**Background**

Sequencing laboratories still run DNA fragments down upright slab gels and load them from 96-well plates. They need a vertical electrophoresis cell that runs two gels at once on a crowded bench. A small workshop for laboratory ware will make 300 a year. It can pay for one small moulding tool at most, and has no oven.

**Goals**

- Run two gels, each 1 mm thick, with at least 160 mm of run below the wells.
- Load 96 samples and some markers per gel with a 9 mm pitch multichannel pipette.
- Keep the gels visible during the run.
- Let one person change a gel without tools.
- Take gels 60 mm shorter later, by exchanging a few parts.
- Sell at a middle price. Cost matters, but less than a dry bench.

**Constraints**

- The gel's glass plates are 340 mm wide, to fit the laboratories' casting stand.
- Each buffer tank holds at least 500 ml. If the upper one leaks, all of the buffer stays in the cell.
- Size: at most 500 x 170 x 340 mm with the lid on, loose cable not counted. Dry mass: at most 6.5 kg with glass.
- The supply gives up to 600 V, 100 mA and 60 W through 4 mm sockets. Its output floats and trips on a leak to earth.
- During a run, a 12 mm finger must not reach live metal or buffer. Lifting the lid must break both poles before a finger gets in.
- The lid goes on and comes off with less than 40 N.
- The cell works in TBE buffer at 4 to 50 °C. It is washed with mild detergent and deionised water, never autoclaved.

---

**Two gels, one upper tank**

The caster fixes the glass at 340 mm wide. Two gels end to end would take 680 mm, and I have 500, so they stand back to back. An upper tank with its own long walls would need windows in them and the same seals round the windows. I leave those walls out: the two gel sandwiches become the long sides of the tank, pressed on gaskets on a floor and two end blocks. Buffer reaches each gel over a notch in the inner plate.

The gel is 316 x 190 mm. The comb's teeth go 10 mm into it, which leaves 180 mm of run. At 3 mm pitch every third well meets a tip of the pipette, and 102 teeth give 96 samples and six markers. They span 305 mm, so the notch is 308 wide. It is 20 deep, which makes the glass 210 high.

With 600 ml above, the buffer covers the notch by about 6 mm. Below, 600 ml stands about 18 mm deep and wets the lowest 12 mm of the glass. The trough is 43 mm high and holds about 1.31 l round the glass and the cover, so both fills, 1.2 l, stay in it if a gasket leaks.

**Holding the upper tank**

The tank sits on two 20 mm acetal posts. Telescopic columns would suit any gel, but they can slip, or be set unequal and tilt the wells. I prefer fixed posts with a shoulder that sets the height. A pair 60 mm shorter takes the shorter gels. Sleeves 50 mm high keep them upright, and M6 screws hold them from below, outside the buffer.

The trough's ends are recessed round the sleeves. With a plain rectangle the 35 mm sleeves would have to stand 7.5 mm further out at each end. The posts would be as dry, but the cell 15 mm longer.

The recessed walls stand 9 mm beyond the cemented joints between upper floor and end blocks. Right under the joints, they would let a drip run outside. Water could also creep outward under the blocks, so each has a groove across its underside, 6 mm wide and 4 deep, that ends 1.5 mm short of the wall.

**Covering the trough**

An open trough would leave 14 mm outside each sandwich and 74 mm between the two, and a finger could reach live buffer. A clear cover, 308 x 56 mm, lies between the sandwiches on two stands, and a strip 5 mm thick lines the top of each long wall. That leaves (74 - 56)/2 = 9 mm beside the cover, 9 mm at its ends and 14 - 5 = 9 mm outside the glass, all below 12. The sandwiches need no slots to be threaded through.

The cover lies inside the walls, so drips run off it into the trough. Two screws hold it, and it comes off for a new wire. They are polyamide, because wet steel ones could be live.

**Sealing on glass that bows**

The gasket is soft silicone sponge, 5 mm thick, in a groove 2.5 deep. With the glass 0.8 mm off the tank it is squeezed (5 - 3.3)/5 = 34%. I want 25 to 40%.

A bar across the whole sandwich would press it evenly. But the spacers lie only at the sides, so a bar would squeeze the gel midway, and it would hide a strip of it. I clamp the ends, over the spacers, and accept that the glass bows. With 4 mm glass I estimate 27% midway. Plates of 3 mm have (3/4)³ = 42% of the stiffness and would fall below 25%. Plates of 6 mm would add about 1.4 kg and take the cell to 7.1 kg, over the limit.

Float glass varies by 0.2 mm a plate. Each clamp plate therefore rocks on a heel on the end block while its toe presses the glass, and one knob between them loads both. Two turns free the plate, and it slides 20 mm outward on its stud. A dowel in a groove keeps it square: 0.2 mm of play over 18 mm is 0.64 degrees. The plate and its knob stay on the stud, and no tool is needed.

Rests in the trough lift the glass 6 mm off the floor. Their slots have lead-ins, because the sandwich comes down along a slack gasket, and their stops leave 1.5 mm of play sideways.

**Breaking both poles with the lid**

If only the cathode went through the lid, the lower buffer would stay on the supply's plus with the lid off. So the plus lead enters one socket in the lid, crosses a link on the tank between two pins, and leaves through a second socket to the anode terminal. The minus lead has the third socket. That short anode lead is live from the lid, so it ends in a touch-proof socket.

The pins reach 8.8 mm past the start of the sockets' metal, so both poles part after 8.8 mm of level lift. Two rests and two skirts under the lid fence in the pins and the upper buffer. At that height the gap under the rests is 8.8 mm and the widest gap under the skirts 9.3 mm, both below 12.

The cap nuts on the posts centre the lid 4 mm before the pins reach the sockets' metal, and each socket floats 0.5 mm all round. The bought sockets have six spring fingers of about 2.6 N each. Lifting takes 18 x 2.6 x 0.3 = 14 N of friction and 3 N of weight, about 17 N.

**Cut sheet, and one mould**

At 300 a year a moulded tank can't pay for its tool. Cast acrylic can be routed, milled and solvent-cemented, is clear, and stands buffer and detergent. Sheet parts keep stock thicknesses and get round inside corners. Machined acrylic crazes at the cement unless it is annealed, so it goes out for that by the lot.

The end blocks are milled, with gasket grooves that run out at the top for the cutter. Posts, sleeves and cap nuts are turned. Glass is cut and ground, gaskets are die-cut, and combs are cut from 1 mm polycarbonate. The spacers are 1 mm glass, bonded to the plain plate; the 0.05 mm of epoxy under them gives the comb its play.

The one mould goes to the knobs, 1,200 a year, in polypropylene over brass inserts. The contact pins are turned brass, gold-plated. I buy the sockets, plugs, anode terminal, studs, dowels, feet and the 0.2 mm platinum wire.

**Putting it together**

1. Cement walls, rests, cover stands, lower electrode bars and sleeves to the base, and the anode terminal's block and the guard strips to the walls. Solder the lower wire to the anode pin, thread it through and pot the terminal in its block. Screw the cover on.
2. Cement the upper floor and end blocks on their undersides, with the sealing faces clamped to one straightedge, since a step there would leak. Add upper bar, studs, dowels, gaskets, pins and upper wire.
3. Screw in the posts, lower the tank onto them and fit the cap nuts.
4. Stand the sandwiches in, then fit clamp plates and knobs.
5. Cement the lid's parts, snap in the sockets and press the lid on.

**Check against the brief**

The contacts at both ends of the lid that I call for below aren't in the model that follows yet, and must be before it is released.

- Two 1 mm gels, 160 mm of run: met, 180 mm.
- 96 samples and markers at 9 mm pitch: met with an eight-channel pipette, 102 wells. A twelve-channel one can load only 72 of them in full rows.
- Glass 340 mm wide, for the caster: met.
- Gels visible: met, but for the edges under the clamps, a spot behind the anode terminal and a lower corner of each gel behind a label.
- Gel change without tools: met at the clamps, but the upper tank must be siphoned first. I estimate 0.35 N m at the knobs, to be tested.
- Shorter gels: met with other posts, glass and spacers. The post screws need a key.
- 500 ml in each tank: met, 600 ml each.
- Leaks kept in: met by volume, with about 1.31 l in the trough for 1.2 l of buffer. The cemented joints between upper floor and end blocks lie 154 mm from the middle and the trough's recessed end walls begin at 163, so a drip falls 9 mm inside them. The joints' ends are still open: the short walls beside each recess begin at 154 too, so a drip 29 to 34 mm from the centre line lands on a wall's top and could run outside along it. Those tops must be sloped toward the trough before release. The grooves under the blocks belong in the leak test. So do the gaskets' upright ends: a leak there comes down beyond the grooves, and would drip outside if it crept 36 - 29 = 7 mm inward under a block instead of following the glass down.
- Size: met. Length is 424 mm, and 468 with the clamps open and the anode lead on. Depth is 152 mm, or 157 with the knobs loosened. Height is 302 mm to the tips of the lid's sockets.
- Mass: met, about 5.7 kg, of which about 2.8 kg is glass.
- Supply: the plugs are 4 mm, met. The lid's sockets and the anode connectors are rated at 1000 V; the supply plugs' rating is still to be confirmed for 600 V.
- No finger on live parts: met at the pins, the upper buffer and the lower trough. With two sandwiches in, or one and a blank of the same size, every gap over the trough is under 10 mm. Filling the trough past the sandwiches, and washing it under the cover, have to be tried.
- Both poles broken first: met at 8.8 mm when the lid is lifted level, by both socket blocks. **Missed when one end is lifted alone**: the other pole can stay closed while a finger gets in. Each pole must pass in series through contacts at both ends, five sockets in all, so that lifting either end breaks both. The plus then has to cross from end to end on the upper tank, and an insulated way for it, clear of the buffer, is still to be worked out.
- Lid force under 40 N: about 20 N on and 17 N off by estimate; to be tested on the first sockets. With five sockets I expect (20 + 3) x 5/3 - 3 = 35 N on and 30 x 2.6 x 0.3 + 3 = 26 N off. An eighth more drag would bring the first to 40 N, so all five must be tested together.
- 4 °C: met. Silicone stays soft, and from 20 °C the acrylic shrinks about 340 x 16 x 0.00006 = 0.3 mm more than the glass, for which the rests leave 1.5 mm.
- 50 °C: to be tested. Nearly all of the 60 W arises in the gels. With no heat lost, 0.12 l of gel and 2.8 kg of glass warm by 60/(0.12 x 4190 + 2.8 x 840) = 0.021 K a second, from 20 to 50 °C in 24 minutes, so long runs may need less power. How much less has to be worked out from the heat that the glass sheds.
- Buffer and washing: met by the materials, since acrylic, glass, silicone and platinum stand TBE and mild detergent. Washing under the cover is open, as said above; if a rinse doesn't reach there, the cover needs screws that turn by hand. Alcohol and acetone craze acrylic, so only the glass may be wiped with ethanol.
- Middle price: not costed. Parts, hours and the knobs' mould have to be priced before release.

The thinnest margin is the gasket midway, 27% against 25%, and it needs a leak test. The upper tank has no drain and must be siphoned before a sandwich is unclamped. A single gel needs a second sandwich on the other side, or a blank as wide, high and thick as one. A blank that ended above the trough would leave 27 mm between cover and guard strip, and a single 4 mm plate 14 mm outside it, and a finger could reach live buffer.

design.py (build123d, millimetres) builds the pieces and their assembly, and ends with product, the parts list, where each made piece names the folder of its shop programs. Its other words: bodies: what moves as one, the first standing still; joins: how the copies of a body hold; joints: a tree, each at 0 in the pose drawn; after: joints that move first; holds_by: the pair that keeps a setting, or hand, or load; loose: taken away before the rest moves; flexible: thin and springy; stops: copies that meet at the end of a range; order: each copy with the way it comes from, and how far; show: about six seconds of the product at work; comes_out: pulls right out; slack: loose by nature, but captive; in_place: wound, tied or threaded where it sits; yearly: how many are made in a year; spec: the ratings, loads, sizes and flows of such a product; turn: leaves its place by turning; harnesses: wires and cables with their ends, holds and runs, cut to length; fills: oil, gas, sand, potting or vacuum in a vessel, not drawn. Part 1 of 2:

FILE: design.py
"""Vertical DNA sequencing electrophoresis cell for two slab gels, 316 x 190 x 1."""

from math import cos, radians, sin, tan

from build123d import *


# Gel sandwich and comb
GEL_W, GEL_H, GEL_T = 316, 190, 1
SPACER_W, GLASS_T = 12, 4
GLASS_W = GEL_W + 2 * SPACER_W
NOTCH_W, NOTCH_H, NOTCH_R = 308, 20, 4
GLASS_H = GEL_H + NOTCH_H
BOND = 0.05  # the epoxy under the spacers, which gives the comb its play
SANDWICH_T = 2 * GLASS_T + GEL_T + BOND
TEETH, TOOTH_PITCH, TOOTH_GAP, TOOTH_L = 102, 3, 1, 10  # every third well takes a tip at 9 mm pitch
COMB_W, COMB_BACK = TEETH * TOOTH_PITCH - TOOTH_GAP, 12  # the back stands above the glass for the fingers

# Base and lower tank; the trough is live in a run, so cover and guards leave no gap over it that takes a 12 finger
FOOT_H, FOOT_X, FOOT_Y = 8, 158, 54
BASE_L, BASE_W, BASE_T = 360, 130, 8
LUGS_L, LUG_W, LUG_R = 424, 52, 8
WALL_T, WALL_H, SHORT_L = 5, 43, 26
RECESS_X, RECESS_Y = BASE_L / 2 - SHORT_L, BASE_W / 2 - WALL_T - SHORT_L
RECESS_WALL_X = NOTCH_W / 2 + 9 + WALL_T  # the inner face stands 9 beyond the upper tank's cemented joints, whose drips stay in
COVER_L, COVER_W, COVER_X, COVER_HOLE = NOTCH_W, 56, 110, 4.5
COVER_SCREW, COVER_TAP, COVER_DRILL = 4, 10, 12  # M4
STAND_W, STAND_H = 20, WALL_H - WALL_T
GUARD_L, GUARD_H = BASE_L - 2 * WALL_T - 1, 8
REST_L, REST_W, REST_H, REST_SEAT, REST_RELIEF = 20, 20, 20, 6, 7
REST_LEAD, INNER_LEAD, LEAD_ANGLE = 3, 1.5, 30  # they catch a sandwich that is lowered along the slack gasket
REST_X, REST_Y = BASE_L / 2 - WALL_T - REST_L / 2, RECESS_Y + REST_W / 2
REST_PLAY, REST_STOP = 0.4, GLASS_W / 2 + 1.5 - REST_X  # play for float glass of 4 +- 0.2
BAR_L, BAR_H, BAR_T, BAR_Y = 296, 8, 6, 20
LACE_D, LACE_Z, LACE_X, STITCH_X = 1.5, 3, (138, 144), (44, 50)
WIRE_D, SHEATH_D, SHEATH_BORE = 0.2, 0.8, 0.3  # platinum and its PTFE sheath
JACK_Y, JACK_DROP, JACK_HOLE = 54, 7, 8.1  # the anode's shrouded pin, above the buffer and in front of the glass
SHROUD_D, SHROUD_L, SHROUD_BORE, JACK_HEAD, JACK_TAIL, CUP_L = 8, 22, 6.4, (10, 3), 5, 6
POT_L, POT_W, POT_H, POT_BORE, POT_HOLE, POT_HOLE_X = 30, 12, 15, 25, 2, 24  # the block that it is potted in
M6_WASHER, M5_WASHER, NUT_AF, NUT_H = (12, 6.4, 1.6), (10, 5.3, 1), 8, 2.5  # ISO 7089 and ISO 4035 M5
WASHER_T = M6_WASHER[2]
LABEL, LABEL_X, RATING, RATING_X, FILM_T = (26, 12), -152, (50, 31), 140, 0.2
FLOOR_Z = FOOT_H + BASE_T
GLASS_Z = FLOOR_Z + REST_SEAT
TOP_Z = GLASS_Z + GLASS_H

# Upper tank; it is emptied by siphon, and the trough holds both fills
TANK_L, TANK_W, TANK_H, TANK_FLOOR, BLOCK_R = 414, 72, 60, 20, 2
BLOCK_L = (TANK_L - NOTCH_W) / 2
DRIP_X, DRIP_W, DRIP_DEEP = NOTCH_W / 2 + 4.5, 6, 4  # stops water that creeps outward, while it is over the trough
TANK_Z = TOP_Z - TANK_H
GROOVE_W, GROOVE_DEEP, GROOVE_Z, GROOVE_R = 8, 2.5, 12, 8
GASKET_W, GASKET_T, SEAL_GAP = 7.5, 5, 0.8  # squeezed 34% at 0.35 N m on the knobs, about 27% midway, where the glass bows
GLASS_Y = TANK_W / 2 + SEAL_GAP

# Posts; a pair 60 shorter, sold apart, takes 130 mm gels
POST_X, POST_D, POST_H = 190, 20, TANK_Z - FLOOR_Z
NECK_D, NECK_L, NECK_HOLE = 10, 57, 10.5
TIP_D, TIP_L, TIP_THREAD = 8, 21, 19  # M8, two diameters in the cap nut
POST_L = POST_H + NECK_L + TIP_L
POST_SCREW, POST_TAP, POST_DRILL, BASE_HOLE = 6, 18, 21, 6.6  # M6
SLEEVE_D, SLEEVE_H, SLEEVE_BORE = 35, 50, 20.3
CAP_D, CAP_H, CAP_R = 20, 22, 2
CAP_TAP, CAP_DRILL = 18.5, 20.5  # flat-bottomed
CAP_WASHER, PIN_WASHER, RUBBER_SET = (16, 8, 2), (12, 4, 2), 1.8
EDGE = 0.5

# Clamps
CLAMP_L, CLAMP_H, CLAMP_T, CLAMP_R = 54, 60, 8, 1.5
HEEL_W, HEEL_H = 10, SANDWICH_T + SEAL_GAP  # the plate rocks on its heel, so the knob takes up the glass's tolerance
LEDGE_L, LEDGE_H, LEDGE_R, LEDGE_DROP = 28, 40, 8.5, 0.3  # bears the opened plate, and lands if the knob is overtightened
GUIDE_X, GUIDE_Z, GUIDE_D, GUIDE_L, GUIDE_IN = 201, 12, 5, 20, 11  # a dowel beside the stud keeps the loosened plate square
GUIDE_HOLE, GUIDE_W = 5.1, 5.2
STUD_X, STUD_Z, STUD_D, STUD_L = 183, TANK_H / 2, 8, 50
STUD_IN, STUD_TAP, STUD_DRILL = 18, 20, 23  # M8
INSERT_D, INSERT_L, INSERT_TAP = 12, 19, 17
SLOT_W, CLAMP_TRAVEL = 8.2, 20
HEEL_END = TANK_L / 2 - STUD_X
CLAMP_Y = GLASS_Y + SANDWICH_T + CLAMP_T
HUB_D, HUB_H, HEAD_H, LOBE_R, LOBE_W, WAIST_R, DRAFT = 18, 13, 9, 18, 10, 10, 1
DIMPLE_D, DIMPLE_DEEP = 8, 0.3
KNOB_WALL = 2.5

# Contacts: 4 mm plugs and sockets, the red pair at 19.05
PIN_X, PIN_PAIR = 162, 19.05
PIN_L, PIN_D, PIN_TIP = 15, 3.95, 1.5
FLANGE_AF, FLANGE_H = 8, 2.5
PIN_NECK, PIN_NECK_L = 5, 5.5  # M5; its nut clamps link or tag on the flange, metal to metal
PIN_STUD, PIN_STUD_L, PIN_TAP, PIN_DRILL = 4, 12, 12, 14  # M4
LINK_W, LINK_T, LINK_HOLE, TAG_L, TAG_T = 10, 1, 5.3, 12, 0.5
PIN_Z = TOP_Z + RUBBER_SET
LINK_Z = PIN_Z + FLANGE_H
RED_PINS, BLACK_PINS = (-PIN_PAIR / 2, PIN_PAIR / 2), (0,)
PINS = [(-PIN_X, y) for y in RED_PINS] + [(PIN_X, y) for y in BLACK_PINS]

# Lid and leads
LID_L, LID_W, LID_T, LID_R, LID_GAP, LID_HOLE = 412, 76, 5, 3, 7, 21
LID_LEAD = 2  # the cap nuts centre the lid 4 before the pins meet the sockets
# Rests and skirts fence in pins and buffer: the contacts part after 9 of lift, and a finger needs 12
LID_REST_L, LID_REST_T, LID_REST_X = 66, 6, 174
SKIRT_T, SKIRT_H, SKIRT_BELLY, SKIRT_R, SKIRT_CLEAR = 5, 13, 298, 3.5, 0.5
HOLDER_L, HOLDER_W, HOLDER_H, HOLDER_R = 17, 35, 30, 2
HOLDER_HOLE, BARB_D, BARB_L, BARB_ROOM = 10.5, 11.5, 3, (13, 3.3)  # each socket snaps in and floats 0.5 all round
BOOT_D, SOCKET_L, PLUG_L, BANANA_L = 9.5, 58, 58, 19
SOCKET_RECESS = 4  # from a socket's nose to its metal
CONTACT_D, MOUTH_D, MOUTH_L, FINGER_ROOM = 7.5, 4, 1, 6.5  # the mouth guides the pin, and the fingers spread freely behind it
SPRING_BORE, SPRING_WAIST, SPRING_Z = 4.1, 3.3, 5.5  # the fingers' tips lie outside the mouth's bore, so the pin can't butt on them
FINGERS, FINGER_T, FINGER_L, SLIT_W = 6, 0.4, 12, 0.5
FINGER_RAMP, FINGER_KNEE = 2.5, 7.5  # from a finger's tip to the waist, and to where it is back at the bore
NOSE_D, NOSE_L = 6.2, 22  # the anode lead is live from the lid, so it ends in a touch-proof socket
LID_Z = TOP_Z + LID_GAP
SOCKET_Z = LID_Z + LID_T
CORD_D, LOOP_R, WAIST, LAYER, TIE_T = 3.7, 12.5, 3, 4, 1.2
RED_EYES, BLACK_EYES = [(9, 8), (8.5, 19)], [(-8.3, 8)]

PITCH = {4: 0.7, 5: 0.8, 6: 1, 8: 1.25}  # ISO coarse threads and their tap drills
TAP_DRILL = {4: 3.3, 6: 5, 8: 6.8}
ON_FLOOR = (Align.CENTER, Align.CENTER, Align.MIN)
HANGING = (Align.CENTER, Align.CENTER, Align.MAX)


def blind_thread(d, tapped, drilled, point=0.3):
    """The room of a tapped hole that goes down from z = 0; the drill's point is a share of its diameter."""
    core = TAP_DRILL[d]
    with BuildPart(mode=Mode.PRIVATE) as hole:
        with BuildSketch(Plane.XZ):
            Polygon((0, 0), (0, -drilled - point * core), (core / 2, -drilled), (core / 2, -tapped),
                    (d / 2, -tapped), (d / 2, 0), align=None)
        revolve()
    return hole.part


def plate(length, width, thickness, corner=0, holes=()):
    """A flat piece on z = 0; holes are (x, y, diameter)."""
    with BuildPart() as p:
        Box(length, width, thickness, align=ON_FLOOR)
        if corner:
            fillet(p.edges().filter_by(Axis.Z), corner)
        for x, y, d in holes:
            with Locations((x, y)):
                Hole(d / 2)
    return p.part


def ring(outside, bore, height):
    with BuildPart() as p:
        Cylinder(outside / 2, height, align=ON_FLOOR)
        Hole(bore / 2)
    return p.part


# Lower tank

def make_base():
    with BuildPart() as p:
        with BuildSketch() as plan:
            RectangleRounded(LUGS_L, LUG_W, LUG_R)
            Rectangle(BASE_L, BASE_W)
            fillet([v for v in plan.vertices() if abs(abs(v.X) - BASE_L / 2) + abs(abs(v.Y) - LUG_W / 2) < 0.1], LUG_R)
        extrude(amount=BASE_T)
        with Locations((-POST_X, 0), (POST_X, 0)):
            Hole(BASE_HOLE / 2)
    return p.part


def make_long_wall():
    return plate(BASE_L, WALL_H, WALL_T)


def make_short_wall():
    return plate(SHORT_L, WALL_H, WALL_T)


def make_terminal_wall():
    return plate(SHORT_L, WALL_H, WALL_T, holes=[(RECESS_Y + SHORT_L / 2 - JACK_Y, WALL_H / 2 - JACK_DROP, JACK_HOLE)])


def make_recess_wall():
    return plate(2 * (RECESS_Y - WALL_T), WALL_H, WALL_T)


def make_front_guard():
    """Narrows the gap before the glass, from the terminal's block to the far end."""
    return plate(GUARD_L - POT_L, GUARD_H, WALL_T)


def make_rear_guard():
    return plate(GUARD_L, GUARD_H, WALL_T)


def make_cover_stand():
    with BuildPart() as p:
        Box(STAND_W, STAND_W, STAND_H, align=ON_FLOOR)
        with Locations((0, 0, STAND_H)):
            add(blind_thread(COVER_SCREW, COVER_TAP, COVER_DRILL), mode=Mode.SUBTRACT)
    return p.part


def make_trough_cover():
    """Lies between the sandwiches and inside the walls, so that drips run off it into the trough."""
    return plate(COVER_L, COVER_W, WALL_T, 2, [(x, 0, COVER_HOLE) for x in (-COVER_X, COVER_X)])


def make_terminal_block():
    """Shuts in the back of the anode pin, whose wire leaves downward; the bevel leads the glass past."""
    with BuildPart() as p:
        Box(POT_L, POT_W, POT_H, align=ON_FLOOR)
        chamfer(p.edges().group_by(Axis.Z)[-1].sort_by(Axis.Y)[-1], REST_LEAD)
        with BuildSketch(Plane((-POT_L / 2, 0, POT_H - JACK_DROP))):
            Polygon((0, 0), (POT_BORE + 0.3 * JACK_HOLE, 0), (POT_BORE, JACK_HOLE / 2), (0, JACK_HOLE / 2), align=None)
        revolve(axis=Axis((0, 0, POT_H - JACK_DROP), (1, 0, 0)), mode=Mode.SUBTRACT)
        with Locations((POT_HOLE_X - POT_L / 2, 0)):
            Cylinder(POT_HOLE / 2, POT_H - JACK_DROP, align=ON_FLOOR, mode=Mode.SUBTRACT)
    return p.part


def rest_flanks():
    return GLASS_Y - REST_PLAY - REST_Y, GLASS_Y + SANDWICH_T + REST_PLAY - REST_Y


def make_plate_rest():
    """Lifts the gel's foot into the buffer and keeps it from toppling; the stop at +x keeps its ears over the gasket."""
    def flank(at, lead):
        return [(at, REST_SEAT), (at, REST_H - abs(lead) / tan(radians(LEAD_ANGLE))), (at + lead, REST_H)]

    inner, outer = rest_flanks()
    with BuildPart() as p:
        Box(REST_L, REST_W, REST_H, align=ON_FLOOR)
        with BuildSketch(Plane.YZ.offset(REST_STOP)):
            Polygon(*flank(outer, REST_LEAD), *flank(inner, -INNER_LEAD)[::-1], align=None)
        extrude(amount=-REST_L, mode=Mode.SUBTRACT)
        with BuildSketch(Plane.XZ):
            Polygon(*flank(REST_STOP, REST_LEAD), (REST_STOP - REST_RELIEF, REST_H), (REST_STOP - REST_RELIEF, REST_SEAT), align=None)
        extrude(amount=REST_W, both=True, mode=Mode.SUBTRACT)
    return p.part


def make_mirrored_rest():
    return mirror(make_plate_rest(), Plane.XZ)


def make_electrode_bar():
    return plate(BAR_L, BAR_H, BAR_T, holes=[(s * x, LACE_Z - BAR_H / 2, LACE_D) for s in (-1, 1) for x in LACE_X + STITCH_X])


def make_warning_label():
    return plate(*LABEL, FILM_T, 0.5)


def make_rating_label():
    return plate(*RATING, FILM_T, 1)


# Posts

def make_sleeve():
    with BuildPart() as p:
        add(ring(SLEEVE_D, SLEEVE_BORE, SLEEVE_H))
        chamfer(p.edges().group_by(Axis.Z)[-1], EDGE)
    return p.part


def make_post():
    with BuildPart() as p:
        Cylinder(POST_D / 2, POST_H, align=ON_FLOOR)
        Cylinder(NECK_D / 2, POST_H + NECK_L, align=ON_FLOOR)
        Cylinder(TIP_D / 2, POST_L, align=ON_FLOOR)
        chamfer(p.edges().group_by(Axis.Z)[0], EDGE)
        chamfer(p.edges().group_by(Axis.Z)[-1], 2 * EDGE)
        add(blind_thread(POST_SCREW, POST_TAP, POST_DRILL), rotation=(180, 0, 0), mode=Mode.SUBTRACT)
    return p.part


def make_cap_nut():
    with BuildPart() as p:
        Cylinder(CAP_D / 2, CAP_H, align=ON_FLOOR)
        fillet(p.edges().group_by(Axis.Z)[-1], CAP_R)
        chamfer(p.edges().group_by(Axis.Z)[0], EDGE)
        add(blind_thread(TIP_D, CAP_TAP, CAP_DRILL, point=0), rotation=(180, 0, 0), mode=Mode.SUBTRACT)
    return p.part


# Upper tank

def seal_band(width):
    """The gasket's U about the middle of the tank's lower edge."""
    x = NOTCH_W / 2 + GROOVE_R
    with BuildSketch(mode=Mode.PRIVATE) as band:
        for side, mode in ((width / 2, Mode.ADD), (-width / 2, Mode.SUBTRACT)):
            with Locations((0, GROOVE_Z - side)):
                RectangleRounded(2 * (x + side), 2 * TANK_H, GROOVE_R + side, align=(Align.CENTER, Align.MIN), mode=mode)
        split(bisect_by=Plane.XZ.offset(-TANK_H))
    return band.sketch


def make_gasket():
    with BuildPart() as p:
        extrude(seal_band(GASKET_W), GASKET_T)
    return p.part


def make_tank_floor():
    with BuildPart() as p:
        Box(NOTCH_W, TANK_W, TANK_FLOOR, align=ON_FLOOR)
        with Locations((0, -TANK_W / 2, GROOVE_Z), (0, TANK_W / 2, GROOVE_Z)):
            Box(NOTCH_W, 2 * GROOVE_DEEP, GROOVE_W, mode=Mode.SUBTRACT)
    return p.part


def end_block(pins):
    """Origin under the post's hole; +x points away from the buffer."""
    with BuildPart() as p:
        with Locations((NOTCH_W / 2 - POST_X, 0)):
            Box(BLOCK_L, TANK_W, TANK_H, align=(Align.MIN, Align.CENTER, Align.MIN))
        fillet(p.edges().filter_by(Axis.Z).group_by(Axis.X)[-1], BLOCK_R)
        Hole(NECK_HOLE / 2)
        with Locations((DRIP_X - POST_X, 0)):
            Box(DRIP_W, 2 * TANK_W, DRIP_DEEP, align=ON_FLOOR, mode=Mode.SUBTRACT)
        for side in (-1, 1):
            face = Plane((-POST_X, side * TANK_W / 2, 0), x_dir=(-side, 0, 0), z_dir=(0, side, 0))
            with BuildSketch(face):
                add(seal_band(GROOVE_W))
            extrude(amount=-GROOVE_DEEP, mode=Mode.SUBTRACT)
            with Locations(face.location * Pos(-side * STUD_X, STUD_Z)):
                add(blind_thread(STUD_D, STUD_TAP, STUD_DRILL), mode=Mode.SUBTRACT)
            with Locations(face.location * Pos(-side * GUIDE_X, STUD_Z + side * GUIDE_Z)):
                Cylinder(GUIDE_HOLE / 2, GUIDE_IN, align=HANGING, mode=Mode.SUBTRACT)
        with Locations([(PIN_X - POST_X, y, TANK_H) for y in pins]):
            add(blind_thread(PIN_STUD, PIN_TAP, PIN_DRILL), mode=Mode.SUBTRACT)
    return p.part


def make_anode_block():
    return end_block(RED_PINS)


def make_cathode_block():
    return end_block(BLACK_PINS)


def make_contact_pin():
    """Solid 4 mm plug on a hexagon flange, with an M5 neck above it and an M4 stud below."""
    with BuildPart() as p:
        Cylinder(PIN_NECK / 2, FLANGE_H + PIN_NECK_L, align=ON_FLOOR)
        chamfer(p.edges().group_by(Axis.Z)[-1], (PIN_NECK - PIN_D) / 2)
        Cylinder(PIN_D / 2, FLANGE_H + PIN_NECK_L + PIN_L, align=ON_FLOOR)
        fillet(p.edges().group_by(Axis.Z)[-1], PIN_TIP)
        with BuildSketch():
            RegularPolygon(FLANGE_AF / 2, 6, major_radius=False)
        extrude(amount=FLANGE_H)
        Cylinder(PIN_STUD / 2, PIN_STUD_L, align=HANGING)
        chamfer(p.edges().group_by(Axis.Z)[0], EDGE)
    return p.part


def make_link():
    """Joins the two red pins, so that the anode is fed only through the seated lid."""
    with BuildPart() as p:
        with BuildSketch():
            SlotCenterToCenter(PIN_PAIR, LINK_W, rotation=90)
            with Locations([(0, y) for y in RED_PINS]):
                Circle(LINK_HOLE / 2, mode=Mode.SUBTRACT)
        extrude(amount=LINK_T)
    return p.part


# Clamps

def make_clamp_plate():
    """Origin on the stud at the outer face; the heel at +x bears on the end block, the toe on the glass."""
    at_end = (Align.MAX, Align.CENTER)
    with BuildPart() as p:
        with BuildSketch() as face, Locations((HEEL_END, 0)):
            RectangleRounded(CLAMP_L, CLAMP_H, CLAMP_R, align=at_end)
        extrude(amount=CLAMP_T)
        with BuildSketch(Plane.XY.offset(CLAMP_T)) as foot:
            with Locations((HEEL_END, 0)):
                Rectangle(HEEL_W, CLAMP_H, align=at_end)
                Rectangle(LEDGE_L, LEDGE_H, align=at_end)
            fillet(foot.vertices().group_by(Axis.X)[1].sort_by(Axis.Y)[1:3], LEDGE_R)
            add(face.sketch, mode=Mode.INTERSECT)
            with Locations((GUIDE_X - STUD_X + GUIDE_W / 2 + EDGE, GUIDE_Z)):
                SlotOverall(CLAMP_L, GUIDE_W, align=at_end, mode=Mode.SUBTRACT)
        extrude(amount=HEEL_H)
        with Locations((HEEL_END - HEEL_W, 0, CLAMP_T + HEEL_H)):
            Box(CLAMP_L, CLAMP_H, LEDGE_DROP, align=(*at_end, Align.MAX), mode=Mode.SUBTRACT)
        with BuildSketch(), Locations((-CLAMP_TRAVEL / 2, 0)):
            SlotCenterToCenter(CLAMP_TRAVEL, SLOT_W)
        extrude(amount=CLAMP_T + HEEL_H, mode=Mode.SUBTRACT)
    return p.part


def make_knob():
    """Three lobes, cored from behind, moulded over a brass insert; origin on the face that bears."""
    with BuildPart() as p:
        with BuildSketch(Plane.XY.offset(HUB_H)) as lobes:
            with BuildLine():
                for a in (0, 120, 240):
                    left, right = (Vector(s * LOBE_W / 2, LOBE_R).rotate(Axis.Z, a) for s in (-1, 1))
                    Line(right, left)
                    ThreePointArc(left, Vector(0, WAIST_R).rotate(Axis.Z, a + 60), right.rotate(Axis.Z, 120))
            make_face()
        extrude(amount=HEAD_H, taper=DRAFT)
        fillet(p.edges().filter_by_position(Axis.Z, HUB_H + 1, HUB_H + HEAD_H - 1), 1)
        fillet(p.edges().group_by(Axis.Z)[-1], 0.6)
        with BuildSketch(Plane.XY.offset(HUB_H)) as pockets:
            offset(lobes.sketch_local, -KNOB_WALL)
            Circle(HUB_D / 2 + 0.1, mode=Mode.SUBTRACT)
        cores = extrude(pockets.sketch, HEAD_H - KNOB_WALL, taper=DRAFT, mode=Mode.PRIVATE)
        add(cores.fillet(0.8, cores.edges().filter_by_position(Axis.Z, HUB_H + 1, HUB_H + HEAD_H - KNOB_WALL - 1)), mode=Mode.SUBTRACT)
        with Locations((0, 0, HUB_H + HEAD_H)):
            Hole(DIMPLE_D / 2, DIMPLE_DEEP)
        Cone(HUB_D / 2 - HUB_H * sin(radians(DRAFT)), HUB_D / 2, HUB_H, align=ON_FLOOR)
        Cylinder(INSERT_D / 2, INSERT_L, align=ON_FLOOR, mode=Mode.SUBTRACT)
    return p.part


# Gel sandwich: each glass plate has its origin in the middle of its lower edge

def glass_outline(notched):
    """Corners as [x, y, radius]."""
    x, n = GLASS_W / 2, NOTCH_W / 2
    notch = [[n, GLASS_H, 1], [n, GEL_H, NOTCH_R], [-n, GEL_H, NOTCH_R], [-n, GLASS_H, 1]] if notched else []
    return [[-x, 0, 1], [x, 0, 1], [x, GLASS_H, 1], *notch, [-x, GLASS_H, 1]]


def glass(corners):
    with BuildPart() as p:
        with BuildSketch() as pane:
            Polygon([(x, y) for x, y, _ in corners], align=None)
            for x, y, r in corners:
                fillet(pane.vertices().sort_by_distance((x, y, 0))[0], r)
        extrude(amount=GLASS_T)
    return p.part


def make_plain_glass():
    return glass(glass_outline(False))


def make_notched_glass():
    return glass(glass_outline(True))


def make_spacer():
    return plate(SPACER_W, GLASS_H, GEL_T, 1)


def comb_blank():
    with BuildSketch(mode=Mode.PRIVATE) as blank:
        RectangleRounded(GLASS_W, COMB_BACK, 1, align=(Align.CENTER, Align.MIN))
        Rectangle(COMB_W, NOTCH_H + TOOTH_L, align=(Align.CENTER, Align.MAX))
        fillet([v for v in blank.vertices() if abs(abs(v.X) - COMB_W / 2) + abs(v.Y) < 0.1], 2)
    return blank.sketch


def make_comb():
    """Origin on the shoulders, which rest on the spacers and set the wells' depth; it is pulled before loading."""
    with BuildPart() as p:
        with BuildSketch():
            add(comb_blank())
            with Locations((0, -NOTCH_H - TOOTH_L)), GridLocations(TOOTH_PITCH, 0, TEETH - 1, 1):
                SlotOverall(2 * TOOTH_L, TOOTH_GAP, rotation=90, mode=Mode.SUBTRACT)
        extrude(amount=GEL_T)
    return p.part


# Lid

def make_lid():
    with BuildPart() as p:
        add(plate(LID_L, LID_W, LID_T, LID_R, [(x, y, BARB_ROOM[0]) for x, y in PINS]))
        with Locations(Plane.XY.reverse()), Locations((-POST_X, 0), (POST_X, 0)):
            CounterSinkHole(LID_HOLE / 2, LID_HOLE / 2 + LID_LEAD, counter_sink_angle=90)
    return p.part


def make_lid_rest():
    """Lands on an end block, so that a hand on the lid doesn't bend the pins."""
    return plate(LID_REST_L, LID_GAP, LID_REST_T)


def make_lid_skirt():
    """Runs from rest to rest, and dips into the tank behind the glass; gas leaves under it. Origin on its upper edge."""
    with BuildPart() as p:
        with BuildSketch() as side:
            Rectangle(2 * LID_REST_X - LID_REST_T, LID_GAP - SKIRT_CLEAR, align=(Align.CENTER, Align.MAX))
            Rectangle(SKIRT_BELLY, SKIRT_H, align=(Align.CENTER, Align.MAX))
            fillet(side.vertices().group_by(Axis.Y)[1].sort_by(Axis.X)[1:3], SKIRT_R)
            fillet(side.vertices().group_by(Axis.Y)[0], LID_LEAD)
        extrude(amount=SKIRT_T)
    return p.part


def holder(pins):
    with BuildPart() as p:
        add(plate(HOLDER_L, HOLDER_W, HOLDER_H, HOLDER_R, [(0, y, HOLDER_HOLE) for y in pins]))
        with Locations([(0, y) for y in pins]):
            Cylinder(BARB_ROOM[0] / 2, BARB_ROOM[1], align=ON_FLOOR, mode=Mode.SUBTRACT)
    return p.part


def make_red_holder():
    return holder(RED_PINS)


def make_black_holder():
    return holder(BLACK_PINS)


# Bought parts

def make_foot():
    with BuildPart() as p:
        Sphere(FOOT_H)
        split(bisect_by=Plane.XY, keep=Keep.BOTTOM)
    return p.part


def make_post_screw():
    """ISO 7380 M6 x 25."""
    with BuildPart() as p:
        Cylinder(5.25, 3.3, align=ON_FLOOR)
        fillet(p.edges().group_by(Axis.Z)[-1], 2.8)
        Cylinder(POST_SCREW / 2, 25, align=HANGING)
        with BuildSketch(Plane.XY.offset(3.3)):
            RegularPolygon(2, 6, major_radius=False)
        extrude(amount=-2, mode=Mode.SUBTRACT)
    return p.part


def make_cover_screw():
    """ISO 1207 M4 x 12, in polyamide."""
    with BuildPart() as p:
        Cylinder(3.5, 2.6, align=ON_FLOOR)
        Cylinder(COVER_SCREW / 2, 12, align=HANGING)
        with Locations((0, 0, 2.6)):
            Box(8, 1.2, 1.1, align=HANGING, mode=Mode.SUBTRACT)
    return p.part


def make_pin_nut():
    """ISO 4035 M5."""
    with BuildPart() as p:
        with BuildSketch():
            RegularPolygon(NUT_AF / 2, 6, major_radius=False)
            Circle(PIN_NECK / 2, mode=Mode.SUBTRACT)
        extrude(amount=NUT_H)
    return p.part


def make_tag():
    """Solder tag M5, its tail toward -y."""
    with BuildPart() as p:
        add(ring(LINK_W, LINK_HOLE, TAG_T))
        with Locations((0, -TAG_L)):
            Box(4, TAG_L - LINK_HOLE / 2, TAG_T, align=(Align.CENTER, Align.MIN, Align.MIN))
    return p.part


def make_guide_pin():
    """ISO 2338 5 x 20."""
    with BuildPart() as p:
        Cylinder(GUIDE_D / 2, GUIDE_L, align=ON_FLOOR)
        chamfer(p.edges().filter_by(GeomType.CIRCLE), EDGE)
    return p.part


def make_stud():
    """Threaded rod M8 x 50."""
    with BuildPart() as p:
        Cylinder(STUD_D / 2, STUD_L, align=HANGING)
        chamfer(p.edges().group_by(Axis.Z)[0], 0.6)
    return p.part


def make_insert():
    """Closed, knurled brass insert M8."""
    with BuildPart() as p:
        Cylinder(INSERT_D / 2, INSERT_L, align=ON_FLOOR)
        Cylinder(STUD_D / 2, INSERT_TAP, align=ON_FLOOR, mode=Mode.SUBTRACT)
    return p.part


def banana():
    """4 mm plug, 19 long, pointing down from z = 0; its barrel spring is solid and at the size it has in a socket."""
    with BuildPart(mode=Mode.PRIVATE) as p:
        with BuildSketch(Plane.XZ):
            with BuildLine():
                Polyline((1.7, 3 - BANANA_L), (1.95, 3 - BANANA_L), (1.95, 1 - BANANA_L), (1, -BANANA_L), (0, -BANANA_L),
                         (0, 0), (1.95, 0), (1.95, -2), (1.7, -2))
                SagittaArc((1.7, -2), (1.7, 3 - BANANA_L), 0.3)
            make_face()
        revolve()
    return p.part


def make_shroud():
    """Insulator of the panel plug; origin on the wall's outer face. The pin's tip lies 4 inside its mouth."""
    with BuildPart() as p:
        Cylinder(JACK_HEAD[0] / 2, JACK_HEAD[1], align=ON_FLOOR)
        Cylinder(SHROUD_D / 2, SHROUD_L, align=HANGING)
        with Locations((0, 0, JACK_HEAD[1])):
            CounterBoreHole(1.25, SHROUD_BORE / 2, JACK_HEAD[1] + SHROUD_L - 2)
    return p.part


def make_anode_pin():
    """The panel plug's pin, with a solder cup in its tail."""
    with BuildPart() as p:
        with Locations((0, 0, 2 - SHROUD_L)):
            add(banana(), rotation=(180, 0, 0))
            Cylinder(1.25, 2 + JACK_TAIL, align=HANGING)
        with Locations((0, 0, -SHROUD_L - JACK_TAIL)):
            Cylinder(SHEATH_BORE / 2, CUP_L, align=ON_FLOOR, mode=Mode.SUBTRACT)
    return p.part


def boot(length, metal_d, metal_from, grips=0):
    """Insulator of a lead's plug or socket, from its nose past the grip rings up to the ribbed strain relief."""
    with BuildPart(mode=Mode.PRIVATE) as p:
        relief = 14
        Cylinder(BOOT_D / 2, length - relief, align=ON_FLOOR)
        with Locations((0, 0, length - relief)):
            Cone(BOOT_D / 2, 3.2, relief, align=ON_FLOOR)
        for bore, width, heights in ((5.6, 1.2, (4, 7.5, 11)), (BOOT_D - 0.8, 1, range(relief + 2, relief + 2 + 2 * grips, 2))):
            for z in heights:
                add(Pos(0, 0, length - z) * ring(12, bore, width), mode=Mode.SUBTRACT)
        Cylinder(2.2, 28, align=ON_FLOOR, mode=Mode.SUBTRACT)
        with Locations((0, 0, 28)):
            Cylinder(metal_d / 2, 28 - metal_from, align=HANGING, mode=Mode.SUBTRACT)
        Hole(CORD_D / 2)
    return p.part


def make_socket_boot():
    """Its collar lies on the holder and its barb under it; the mouth is a funnel for the pin."""
    with BuildPart() as p:
        add(boot(SOCKET_L, CONTACT_D, SOCKET_RECESS))
        with BuildSketch(Plane.XZ):
            Polygon((BOOT_D / 2, 0), (BARB_D / 2, BARB_L), (BOOT_D / 2, BARB_L), align=None)
            with Locations((BOOT_D / 2, HOLDER_H)):
                Rectangle(2, 3, align=Align.MIN)
        revolve()
        Cone(3.7, 2.2, SOCKET_RECESS - 1, align=ON_FLOOR, mode=Mode.SUBTRACT)
    return p.part


def make_socket_contact():
    """Shell of the 4 mm socket, 19 deep; its mouth is rolled in over the spring."""
    with BuildPart() as p:
        with Locations((0, 0, SOCKET_RECESS)):
            Cylinder(CONTACT_D / 2, 28 - SOCKET_RECESS, align=ON_FLOOR)
            Cylinder(MOUTH_D / 2, BANANA_L, align=ON_FLOOR, mode=Mode.SUBTRACT)
        chamfer(p.edges().group_by(Axis.Z)[0].sort_by(SortBy.RADIUS)[0], EDGE)
        mouth_end = SOCKET_RECESS + MOUTH_L
        with Locations((0, 0, mouth_end)):
            Cylinder(FINGER_ROOM / 2, SPRING_Z + FINGER_L - mouth_end, align=ON_FLOOR, mode=Mode.SUBTRACT)
            Cylinder(SPRING_BORE / 2 + FINGER_T, BANANA_L - MOUTH_L, align=ON_FLOOR, mode=Mode.SUBTRACT)
    return p.part


def make_socket_spring():
    """The socket's slit sleeve, crimped in at its ring and drawn free; each finger presses the pin at the waist with about 2.6 N."""
    bore, root = SPRING_BORE / 2, SPRING_Z + FINGER_L
    with BuildPart() as p:
        face = [(bore, SPRING_Z), (SPRING_WAIST / 2, SPRING_Z + FINGER_RAMP), (bore, SPRING_Z + FINGER_KNEE), (bore, SOCKET_RECESS + BANANA_L)]
        with BuildSketch(Plane.XZ):
            Polygon(*[(x + FINGER_T, z) for x, z in face], *face[::-1], align=None)
        revolve()
        with PolarLocations(0, FINGERS):
            Box(CONTACT_D, SLIT_W, root, align=(Align.MIN, Align.CENTER, Align.MIN), mode=Mode.SUBTRACT)
    return p.part


def make_plug_boot():
    return boot(PLUG_L, 6, 2, grips=7)


def make_plug_pin():
    with BuildPart() as p:
        add(banana())
        Cylinder(2.2, 2, align=ON_FLOOR)
        with Locations((0, 0, 2)):
            Cylinder(3, 26, align=ON_FLOOR)
    return p.part


def make_coupler_boot():
    """Its nose goes into the anode pin's shroud."""
    with BuildPart() as p:
        add(boot(PLUG_L, 5, 0, grips=7))
        add(ring(NOSE_D, 4.4, NOSE_L), rotation=(180, 0, 0))
        Cylinder(2.5, NOSE_L - SOCKET_RECESS, align=HANGING, mode=Mode.SUBTRACT)
    return p.part


def make_coupler_contact():
    """4 mm socket, 19 deep."""
    with BuildPart() as p:
        with Locations((0, 0, SOCKET_RECESS - NOSE_L)):
            Cylinder(2.5, 28 + NOSE_L - SOCKET_RECESS, align=ON_FLOOR)
            Cylinder(2, BANANA_L, align=ON_FLOOR, mode=Mode.SUBTRACT)
    return p.part


def strand(points, d=WIRE_D, bore=0):
    with BuildPart() as p:
        with BuildLine() as path:
            FilletPolyline(*points, radius=0.8)
        with BuildSketch(Plane(path.line @ 0, z_dir=path.line % 0)):
            Circle(d / 2)
            if bore:
                Circle(bore / 2, mode=Mode.SUBTRACT)
        sweep()
    return p.part


def stitched(start, end, face, back):
    """Along one face of a bar, and through each pair of holes on the way."""
    (a, b), way = STITCH_X, 1 if end > start else -1
    stitches = [(way * x, y) for p, q in ((-b, -a), (a, b)) for x, y in ((p, face), (p, back), (q, back), (q, face))]
    return [(start, face), *stitches, (end, face)]


def make_cathode_wire():
    """Soldered to the tag, led down the end block and laced along the upper bar; origin under the bar."""
    (a, b), y, drop, aside = LACE_X, (BAR_T + WIRE_D) / 2, NOTCH_W / 2 - 1, -TAG_L - 2
    tag, top = (z + WIRE_D / 2 - TANK_Z - TANK_FLOOR for z in (LINK_Z + TAG_T, TOP_Z))
    lacing = [(drop, aside), (drop, -y), (b, -y), (b, y), (a, y), *stitched(a, -a, -y, y), (-a, y), (-b, y), (-b, -y)]
    return strand([(PIN_X, 5 - TAG_L, tag), (PIN_X, aside, tag), (PIN_X, aside, top), (drop, aside, top), *[(*at, LACE_Z) for at in lacing]])


def anode_path():
    """Soldered into the anode pin, led under the glass and laced along both lower bars; origin on the base."""
    (a, b), x, z = LACE_X, WALL_T + POT_HOLE_X - BASE_L / 2, WALL_H - JACK_DROP
    far, near = BAR_Y + (BAR_T + WIRE_D) / 2, BAR_Y - (BAR_T + WIRE_D) / 2
    lacing = [(x, -JACK_Y), (-b, -JACK_Y), (-b, -near), (-a, -near), *stitched(-a, b, -far, -near), *stitched(b, -a, far, near),
              (-a, near), (-b, near), (-b, far)]
    return [(SHROUD_L + JACK_TAIL - CUP_L - BASE_L / 2, -JACK_Y, z), (x, -JACK_Y, z), *[(*at, LACE_Z) for at in lacing]]


def make_anode_wire():
    return strand(anode_path())


def make_anode_sheath():
    """Covers the wire from inside the potting to the first bar, so that no gas forms under the gel."""
    top, foot, corner = map(Vector, anode_path()[1:4])
    return strand([top - (0, 0, 1.5), foot, corner, (corner.X, -BAR_Y - BAR_T / 2, LACE_Z)], SHEATH_D, SHEATH_BORE)


def twist_tie(corners, eyes):
    """Twisted once round each lead, then drawn round the hank's waist, whose first corner is a plug."""
    with BuildPart() as p:
        with BuildSketch(mode=Mode.PRIVATE) as waist:
            Polygon(*corners, align=None)
            offset(amount=BOOT_D / 2 + 0.2)
        with BuildSketch():
            offset(waist.sketch, TIE_T)
            add(waist.sketch, mode=Mode.SUBTRACT)
            with Locations(eyes):
                Circle(CORD_D / 2 + TIE_T)
                Circle(CORD_D / 2, mode=Mode.SUBTRACT)
        extrude(amount=1, both=True)
        with Locations(Location((corners[0][0] - BOOT_D / 2 - 1.5, corners[0][1]), (25, 0, 0))):
            Cylinder(0.8, 10)
    return p.part


def make_red_lead_tie():
    return twist_tie([(-6.5, -15), (7.5, -15), (6, 19), (0, 20.5)], RED_EYES)


def make_black_lead_tie():
    return twist_tie([(-1, -13), (1, -13), (0, 9.5), (-5.8, 8)], BLACK_EYES)

# Places
SIDES = [Rot(0, 0, 0), Rot(0, 0, 180)]  # front, rear
CORNERS = [(-1, -1), (1, -1), (-1, 1), (1, 1)]
UPRIGHT, ENDWISE = Rot(90, 0, 0), Rot(0, 0, 90) * Rot(90, 0, 0)
WALL_Z = FLOOR_Z + WALL_H / 2
GUARD_Z = FLOOR_Z + WALL_H - GUARD_H / 2
JACK = Pos(-BASE_L / 2, -JACK_Y, FLOOR_Z + WALL_H - JACK_DROP) * Rot(0, -90, 0)
RESTS = [Pos(sx * REST_X, sy * REST_Y, FLOOR_Z) * SIDES[sx < 0] for sx, sy in CORNERS]
CLAMPS = [Plane((sx * STUD_X, sy * CLAMP_Y, TANK_Z + STUD_Z), x_dir=(sx, 0, 0), z_dir=(0, -sy, 0)).location for sx, sy in CORNERS]
CLAMPED = [Pos(x, y, LINK_Z + (LINK_T if x < 0 else TAG_T)) for x, y in PINS]
KNOB_TURNS = [-3, -15, 0, 0]
KNOBS = [Pos(sx * STUD_X, sy * CLAMP_Y, TANK_Z + STUD_Z) * SIDES[sy > 0] * UPRIGHT * Rot(0, 0, a) for (sx, sy), a in zip(CORNERS, KNOB_TURNS)]
RED_HANK, BLACK_HANK = Pos(-221, -4, TOP_Z + 32), Pos(213, -6, TOP_Z + 31) * Rot(0, -37, 0)
PLUGS = [RED_HANK * Pos(-4, -15, -24) * Rot(0, -6, 0), RED_HANK * Pos(8.3, -15, -22) * Rot(0, -2, 0),
         BLACK_HANK * Pos(-10.2, -13, 28) * Rot(0, 160, 0)]

if __name__ == "__main__":
    long_wall, short_wall, recess_wall = make_long_wall(), make_short_wall(), make_recess_wall()
    foot, rest, bar, sleeve, post = make_foot(), make_plate_rest(), make_electrode_bar(), make_sleeve(), make_post()
    cover_stand, cover_screw = make_cover_stand(), make_cover_screw()
    post_screw, m6_washer, cap_washer, cap_nut = make_post_screw(), ring(*M6_WASHER), ring(*CAP_WASHER), make_cap_nut()
    gasket, insert, pin, pin_washer = make_gasket(), make_insert(), make_contact_pin(), ring(*PIN_WASHER)
    clamp, knob, stud, guide_pin = make_clamp_plate(), make_knob(), make_stud(), make_guide_pin()
    mirrored_rest, m5_washer, pin_nut, skirt = make_mirrored_rest(), ring(*M5_WASHER), make_pin_nut(), make_lid_skirt()
    notched, plain, spacer, comb = make_notched_glass(), make_plain_glass(), make_spacer(), make_comb()
    socket, contact, leaf = make_socket_boot(), make_socket_contact(), make_socket_spring()
    plug, plug_pin, lid_rest = make_plug_boot(), make_plug_pin(), make_lid_rest()
    assembly = Compound(children=[
        Pos(0, 0, FOOT_H) * make_base(),  # Base-1
        *[Pos(sx * FOOT_X, sy * FOOT_Y, FOOT_H) * foot for sx, sy in CORNERS],  # Foot
        *[side * Pos(0, WALL_T - BASE_W / 2, WALL_Z) * UPRIGHT * long_wall for side in SIDES],  # Long wall
        *[side * Pos(-RECESS_WALL_X, 0, WALL_Z) * ENDWISE * recess_wall for side in SIDES],  # Recess wall
        *[Pos(sx * (RECESS_X + SHORT_L / 2), sy * (RECESS_Y - WALL_T / 2) + WALL_T / 2, WALL_Z) * UPRIGHT * short_wall for sx, sy in CORNERS],  # Short wall
        *[Pos(sx * (BASE_L - WALL_T) / 2 - WALL_T / 2, sy * (RECESS_Y + SHORT_L / 2), WALL_Z) * ENDWISE * short_wall for sx, sy in CORNERS[1:]],  # Short wall
        Pos(-BASE_L / 2, -RECESS_Y - SHORT_L / 2, WALL_Z) * ENDWISE * make_terminal_wall(),  # Terminal wall-1
        *[place * rest for place in RESTS[::3]],  # Plate rest
        *[place * mirrored_rest for place in RESTS[1:3]],  # Mirrored rest
        *[Pos(0, y + BAR_T / 2, z + BAR_H / 2) * UPRIGHT * bar for y, z in ((-BAR_Y, FLOOR_Z), (BAR_Y, FLOOR_Z), (0, TANK_Z + TANK_FLOOR))],  # Electrode bar
        Pos(WALL_T + (POT_L - BASE_L) / 2, -JACK_Y, FLOOR_Z + WALL_H - POT_H) * make_terminal_block(),  # Terminal block-1
        Pos(POT_L / 2, 2 * WALL_T - BASE_W / 2, GUARD_Z) * UPRIGHT * make_front_guard(),  # Front guard-1
        Pos(0, BASE_W / 2 - WALL_T, GUARD_Z) * UPRIGHT * make_rear_guard(),  # Rear guard-1
        *[side * Pos(-COVER_X, 0, FLOOR_Z) * cover_stand for side in SIDES],  # Cover stand
        Pos(0, 0, FLOOR_Z + STAND_H) * make_trough_cover(),  # Trough cover-1
        *[side * Pos(-COVER_X, 0, FLOOR_Z + WALL_H) * cover_screw for side in SIDES],  # Cover screw
        JACK * make_shroud(),  # Anode shroud-1
        JACK * make_anode_pin(),  # Anode pin-1
        Pos(0, 0, FLOOR_Z) * make_anode_wire(),  # Anode wire-1
        Pos(0, 0, FLOOR_Z) * make_anode_sheath(),  # Anode sheath-1
        Pos(LABEL_X, -BASE_W / 2, FLOOR_Z + 1 + LABEL[1] / 2) * UPRIGHT * make_warning_label(),  # Warning label-1
        Pos(RATING_X, BASE_W / 2 + FILM_T, FLOOR_Z + 1 + RATING[1] / 2) * UPRIGHT * make_rating_label(),  # Rating label-1
        *[side * Pos(-POST_X, 0, FLOOR_Z) * sleeve for side in SIDES],  # Sleeve
        *[side * Pos(-POST_X, 0, FLOOR_Z) * post for side in SIDES],  # Post
        *[side * Pos(-POST_X, 0, FOOT_H - WASHER_T) * m6_washer for side in SIDES],  # Post washer
        *[side * Pos(-POST_X, 0, FOOT_H - WASHER_T) * Rot(180, 0, 0) * post_screw for side in SIDES],  # Post screw
        Pos(0, 0, TANK_Z) * make_tank_floor(),  # Tank floor-1
        Pos(-POST_X, 0, TANK_Z) * Rot(0, 0, 180) * make_anode_block(),  # Anode block-1
        Pos(POST_X, 0, TANK_Z) * make_cathode_block(),  # Cathode block-1
        *[side * Pos(0, GROOVE_DEEP - TANK_W / 2, TANK_Z) * UPRIGHT * gasket for side in SIDES],  # Gasket
        *[place * Pos(0, 0, STUD_L - STUD_IN - HEEL_H - CLAMP_T) * stud for place in KNOBS],  # Stud
        *[place * Pos(GUIDE_X - STUD_X, GUIDE_Z, CLAMP_T + HEEL_H + GUIDE_IN - GUIDE_L) * guide_pin for place in CLAMPS],  # Guide pin
        *[Pos(x, y, TOP_Z) * pin_washer for x, y in PINS],  # Pin washer
        *[Pos(x, y, PIN_Z) * pin for x, y in PINS],  # Contact pin
        Pos(-PIN_X, 0, LINK_Z) * make_link(),  # Link-1
        Pos(PIN_X, 0, LINK_Z) * make_tag(),  # Cathode tag-1
        Pos(0, 0, TANK_Z + TANK_FLOOR) * make_cathode_wire(),  # Cathode wire-1
        *[place * m5_washer for place in CLAMPED],  # Nut washer
        *[place * Pos(0, 0, M5_WASHER[2]) * pin_nut for place in CLAMPED],  # Pin nut
        *[side * Pos(-POST_X, 0, TOP_Z) * cap_washer for side in SIDES],  # Cap washer
        *[side * Pos(-POST_X, 0, TOP_Z + RUBBER_SET) * cap_nut for side in SIDES],  # Cap nut
        *[side * Pos(0, -GLASS_Y, GLASS_Z) * UPRIGHT * notched for side in SIDES],  # Notched glass
        *[side * Pos(s * (GEL_W + SPACER_W) / 2, -GLASS_Y - GLASS_T, GLASS_Z + GLASS_H / 2) * UPRIGHT * spacer for side in SIDES for s in (-1, 1)],  # Spacer
        *[side * Pos(0, GLASS_T - GLASS_Y - SANDWICH_T, GLASS_Z) * UPRIGHT * plain for side in SIDES],  # Plain glass
        *[side * Pos(0, -GLASS_Y - GLASS_T - BOND / 2, TOP_Z) * UPRIGHT * comb for side in SIDES],  # Comb
        *[place * clamp for place in CLAMPS],  # Clamp plate
        *[place * knob for place in KNOBS],  # Knob
        *[place * insert for place in KNOBS],  # Insert
        Pos(0, 0, LID_Z) * make_lid(),  # Lid-1
        *[side * Pos(-LID_REST_X - LID_REST_T / 2, 0, TOP_Z + LID_GAP / 2) * ENDWISE * lid_rest for side in SIDES],  # Lid rest
        *[side * Pos(0, SKIRT_T - LID_REST_L / 2, LID_Z) * UPRIGHT * skirt for side in SIDES],  # Lid skirt
        Pos(-PIN_X, 0, LID_Z + LID_T) * make_red_holder(),  # Red holder-1
        Pos(PIN_X, 0, LID_Z + LID_T) * make_black_holder(),  # Black holder-1
        *[Pos(x, y, SOCKET_Z) * socket for x, y in PINS[:2]],  # Red socket
        Pos(*PINS[2], SOCKET_Z) * socket,  # Black socket-1
        *[Pos(x, y, SOCKET_Z) * contact for x, y in PINS],  # Socket contact
        *[Pos(x, y, SOCKET_Z) * leaf for x, y in PINS],  # Socket spring
        PLUGS[0] * plug,  # Red plug-1
        PLUGS[2] * plug,  # Black plug-1
        *[place * plug_pin for place in PLUGS[::2]],  # Plug pin
        PLUGS[1] * make_coupler_boot(),  # Anode coupler-1
        PLUGS[1] * make_coupler_contact(),  # Coupler contact-1
        RED_HANK * make_red_lead_tie(),  # Red lead tie-1
        BLACK_HANK * make_black_lead_tie(),  # Black lead tie-1
    ])


def made(name, material, finish, **more):
    return {name: {"folder": name.lower().replace(" ", "_"), "material": material, "finish": finish, **more}}


def thread(male, d, start, end):
    return {"male": male, "d": d, "pitch": PITCH[d], "from": start, "to": end}


def block_threads(pins):
    stud, pin = STUD_X - POST_X, PIN_X - POST_X
    return ([thread(False, STUD_D, [stud, s * TANK_W / 2, STUD_Z], [stud, s * (TANK_W / 2 - STUD_TAP), STUD_Z]) for s in (-1, 1)]
            + [thread(False, PIN_STUD, [pin, y, TANK_H], [pin, y, TANK_H - PIN_TAP]) for y in pins])


def copies(name, count):
    return [f"{name}-{n + 1}" for n in range(count)]


def put(*what, way=(0, 0, 1), travel=60):
    return {"put": list(what), "from": list(way), "travel": travel}


def act(name, joint, grip, at, hold, by, curve):
    return {"act": name, "joint": joint, "from": curve[0][0], "to": curve[-1][0], "grip": grip, "at": at, "hold": hold, "by": by,
            "curve": curve, "source": "worked"}


def unclamped(gel):
    return {"lid": LID_OFF, **{f"{joint} {n}": at for n in (2 * gel - 1, 2 * gel) for joint, at in (("knob", KNOB_FREE), ("clamp", CLAMP_TRAVEL))}}


def hank(eye, loops, twist=0):
    """A lead that comes down through an eye of its tie and is wound in loops of (reach, lean), one layer forward each turn.
    The upper loops may be twisted about the hank's length."""
    points, hand = [(*eye, 0)], 1 if eye[0] > 0 else -1
    for n, (reach, lean) in enumerate(loops):
        way, y, turn = (-1) ** n, eye[1] + 1 - n * LAYER / 2, radians(twist * (n % 2))
        for a in range(-30, 211, 40):
            across, along = hand * way * LOOP_R * cos(radians(a)), reach - LOOP_R + LOOP_R * sin(radians(a))
            points.append((lean + across * cos(turn), y - (a + 90) / 720 * LAYER + across * sin(turn), -way * along))
        points.append((-hand * way * WAIST, y - LAYER / 2, 0))
    return points


def lead(name, net, n, colour, place, arch, wound):
    """One lead: an arch from its socket in the lid to the tie, then the hank, which ends at its plug."""
    arch, wound = ([list((place * Pos(at)).position) for at in points] for points in (arch, wound))
    tail = (PLUGS[n] * Pos(0, 0, PLUG_L)).position
    return {"name": name, "after": f"{colour.title()} lead tie-1",
            "holds": {"tie": {"by": f"{colour.title()} lead tie-1", "at": wound[0], "along": list(place.z_axis.direction)}},
            "runs": [["lid", 87, *arch, "tie"], {"via": ["tie", 0, *wound[1:], "plug"], "dressed": True}],
            "ends": {"lid": {"on": f"Socket contact-{n + 1}", "drawn": SOCKETS[n], "by": "solder", "at": [*PINS[n], SOCKET_Z + SOCKET_L], "out": UP},
                     "plug": {"on": LEAD_METALS[n], "drawn": LEAD_PLUGS[n], "by": "solder", "at": list(tail), "out": list((tail - PLUGS[n].position) / PLUG_L)}},
            "wires": [[net, "lid.1", "plug.1", f"AWG14 {colour} silicone 3 kV", 0.1]]}


UP, DOWN, FRONT, REAR = [0, 0, 1], [0, 0, -1], [0, -1, 0], [0, 1, 0]
LID_OFF, GEL_OUT, COMB_OUT = 260, 220, 32
GEL_TIP, KNOB_FREE, CAP_OFF = 1, 720, 14 * 360  # degrees: the sandwich leans off its gasket; a knob backs off past the gasket's spring-back
TWO, FOUR = (1, 2), (1, 2, 3, 4)
BLOCKS = ["Anode block-1", "Cathode block-1"]
END_WALLS = ["Terminal wall-1", "Short wall-5", "Short wall-6", "Short wall-7"]
WALLS = copies("Long wall", 2) + copies("Recess wall", 2) + copies("Short wall", 4) + END_WALLS
SOCKETS, LEAD_PLUGS = ["Red socket-1", "Red socket-2", "Black socket-1"], ["Red plug-1", "Anode coupler-1", "Black plug-1"]
LEAD_METALS, TIES = ["Plug pin-1", "Coupler contact-1", "Plug pin-2"], ["Red lead tie-1", "Black lead tie-1"]
PLATE_RESTS, FENCE = copies("Plate rest", 2) + copies("Mirrored rest", 2), copies("Lid rest", 2) + copies("Lid skirt", 2)
CONTACTS = [[f"Socket spring-{n}", f"Contact pin-{n}"] for n in (1, 2, 3)]
CLAMPING = [["Notched glass-1", "Gasket-1"], ["Knob-1", "Clamp plate-1"], ["Insert-1", "Stud-1"]]
RUBBING, TIPPED = [["Clamp plate-1", "Stud-1"], ["Clamp plate-1", "Guide pin-1"]], ["its weight, once tipped off the gasket"]
KNOB_GRIP = [-STUD_X, -CLAMP_Y - HUB_H - HEAD_H / 2, TANK_Z + STUD_Z + LOBE_R]
CLAMP_GRIP, GLASS_GRIP = [-STUD_X, CLAMP_T / 2 - CLAMP_Y, TANK_Z], [-GLASS_W / 2, -GLASS_Y - SANDWICH_T + GLASS_T / 2, GLASS_Z + GLASS_H / 2]
SOCKET, PLUG = "4 mm snap-in lead socket 1000 V", "4 mm banana plug with insulated grip"
COUPLER, PANEL = "4 mm touch-proof lead socket 1000 V", "4 mm shrouded panel plug 1000 V"
RED, BLACK, WHITE = "#c8140f plastic", "#141416 plastic", "#f3f1ea plastic"
STAINLESS = {"material": "stainless steel 316", "finish": "stainless steel"}
CLEAR_ACRYLIC = ["Long wall", "Short wall", "Terminal wall", "Recess wall", "Terminal block", "Plate rest", "Mirrored rest", "Electrode bar",
                 "Sleeve", "Tank floor", "Lid", "Lid rest", "Lid skirt", "Trough cover", "Front guard", "Rear guard"]

product = {
    "name": "Vertical DNA sequencing electrophoresis cell",
    "yearly": 300,
    "pieces": {
        **made("Base", "acrylic", BLACK),
        **{k: v for name in CLEAR_ACRYLIC for k, v in made(name, "acrylic", "clear").items()},
        **made("Warning label", "PET", "white plastic"),
        **made("Rating label", "PET", "#c4c8c6 plastic"),
        **made("Cover stand", "acrylic", "clear", threads=[thread(False, COVER_SCREW, [0, 0, STAND_H], [0, 0, STAND_H - COVER_TAP])]),
        **made("Anode block", "acrylic", "clear", threads=block_threads(RED_PINS)),
        **made("Cathode block", "acrylic", "clear", threads=block_threads(BLACK_PINS)),
        **made("Post", "acetal (POM)", WHITE, threads=[thread(True, TIP_D, [0, 0, POST_L], [0, 0, POST_L - TIP_THREAD]),
                                                       thread(False, POST_SCREW, [0, 0, 0], [0, 0, POST_TAP])]),
        **made("Cap nut", "acetal (POM)", WHITE, threads=[thread(False, TIP_D, [0, 0, 0], [0, 0, CAP_TAP])]),
        **made("Gasket", "foam", "#d6d3c2 rubber"),  # soft closed-cell silicone sponge, about 40 kPa as squeezed
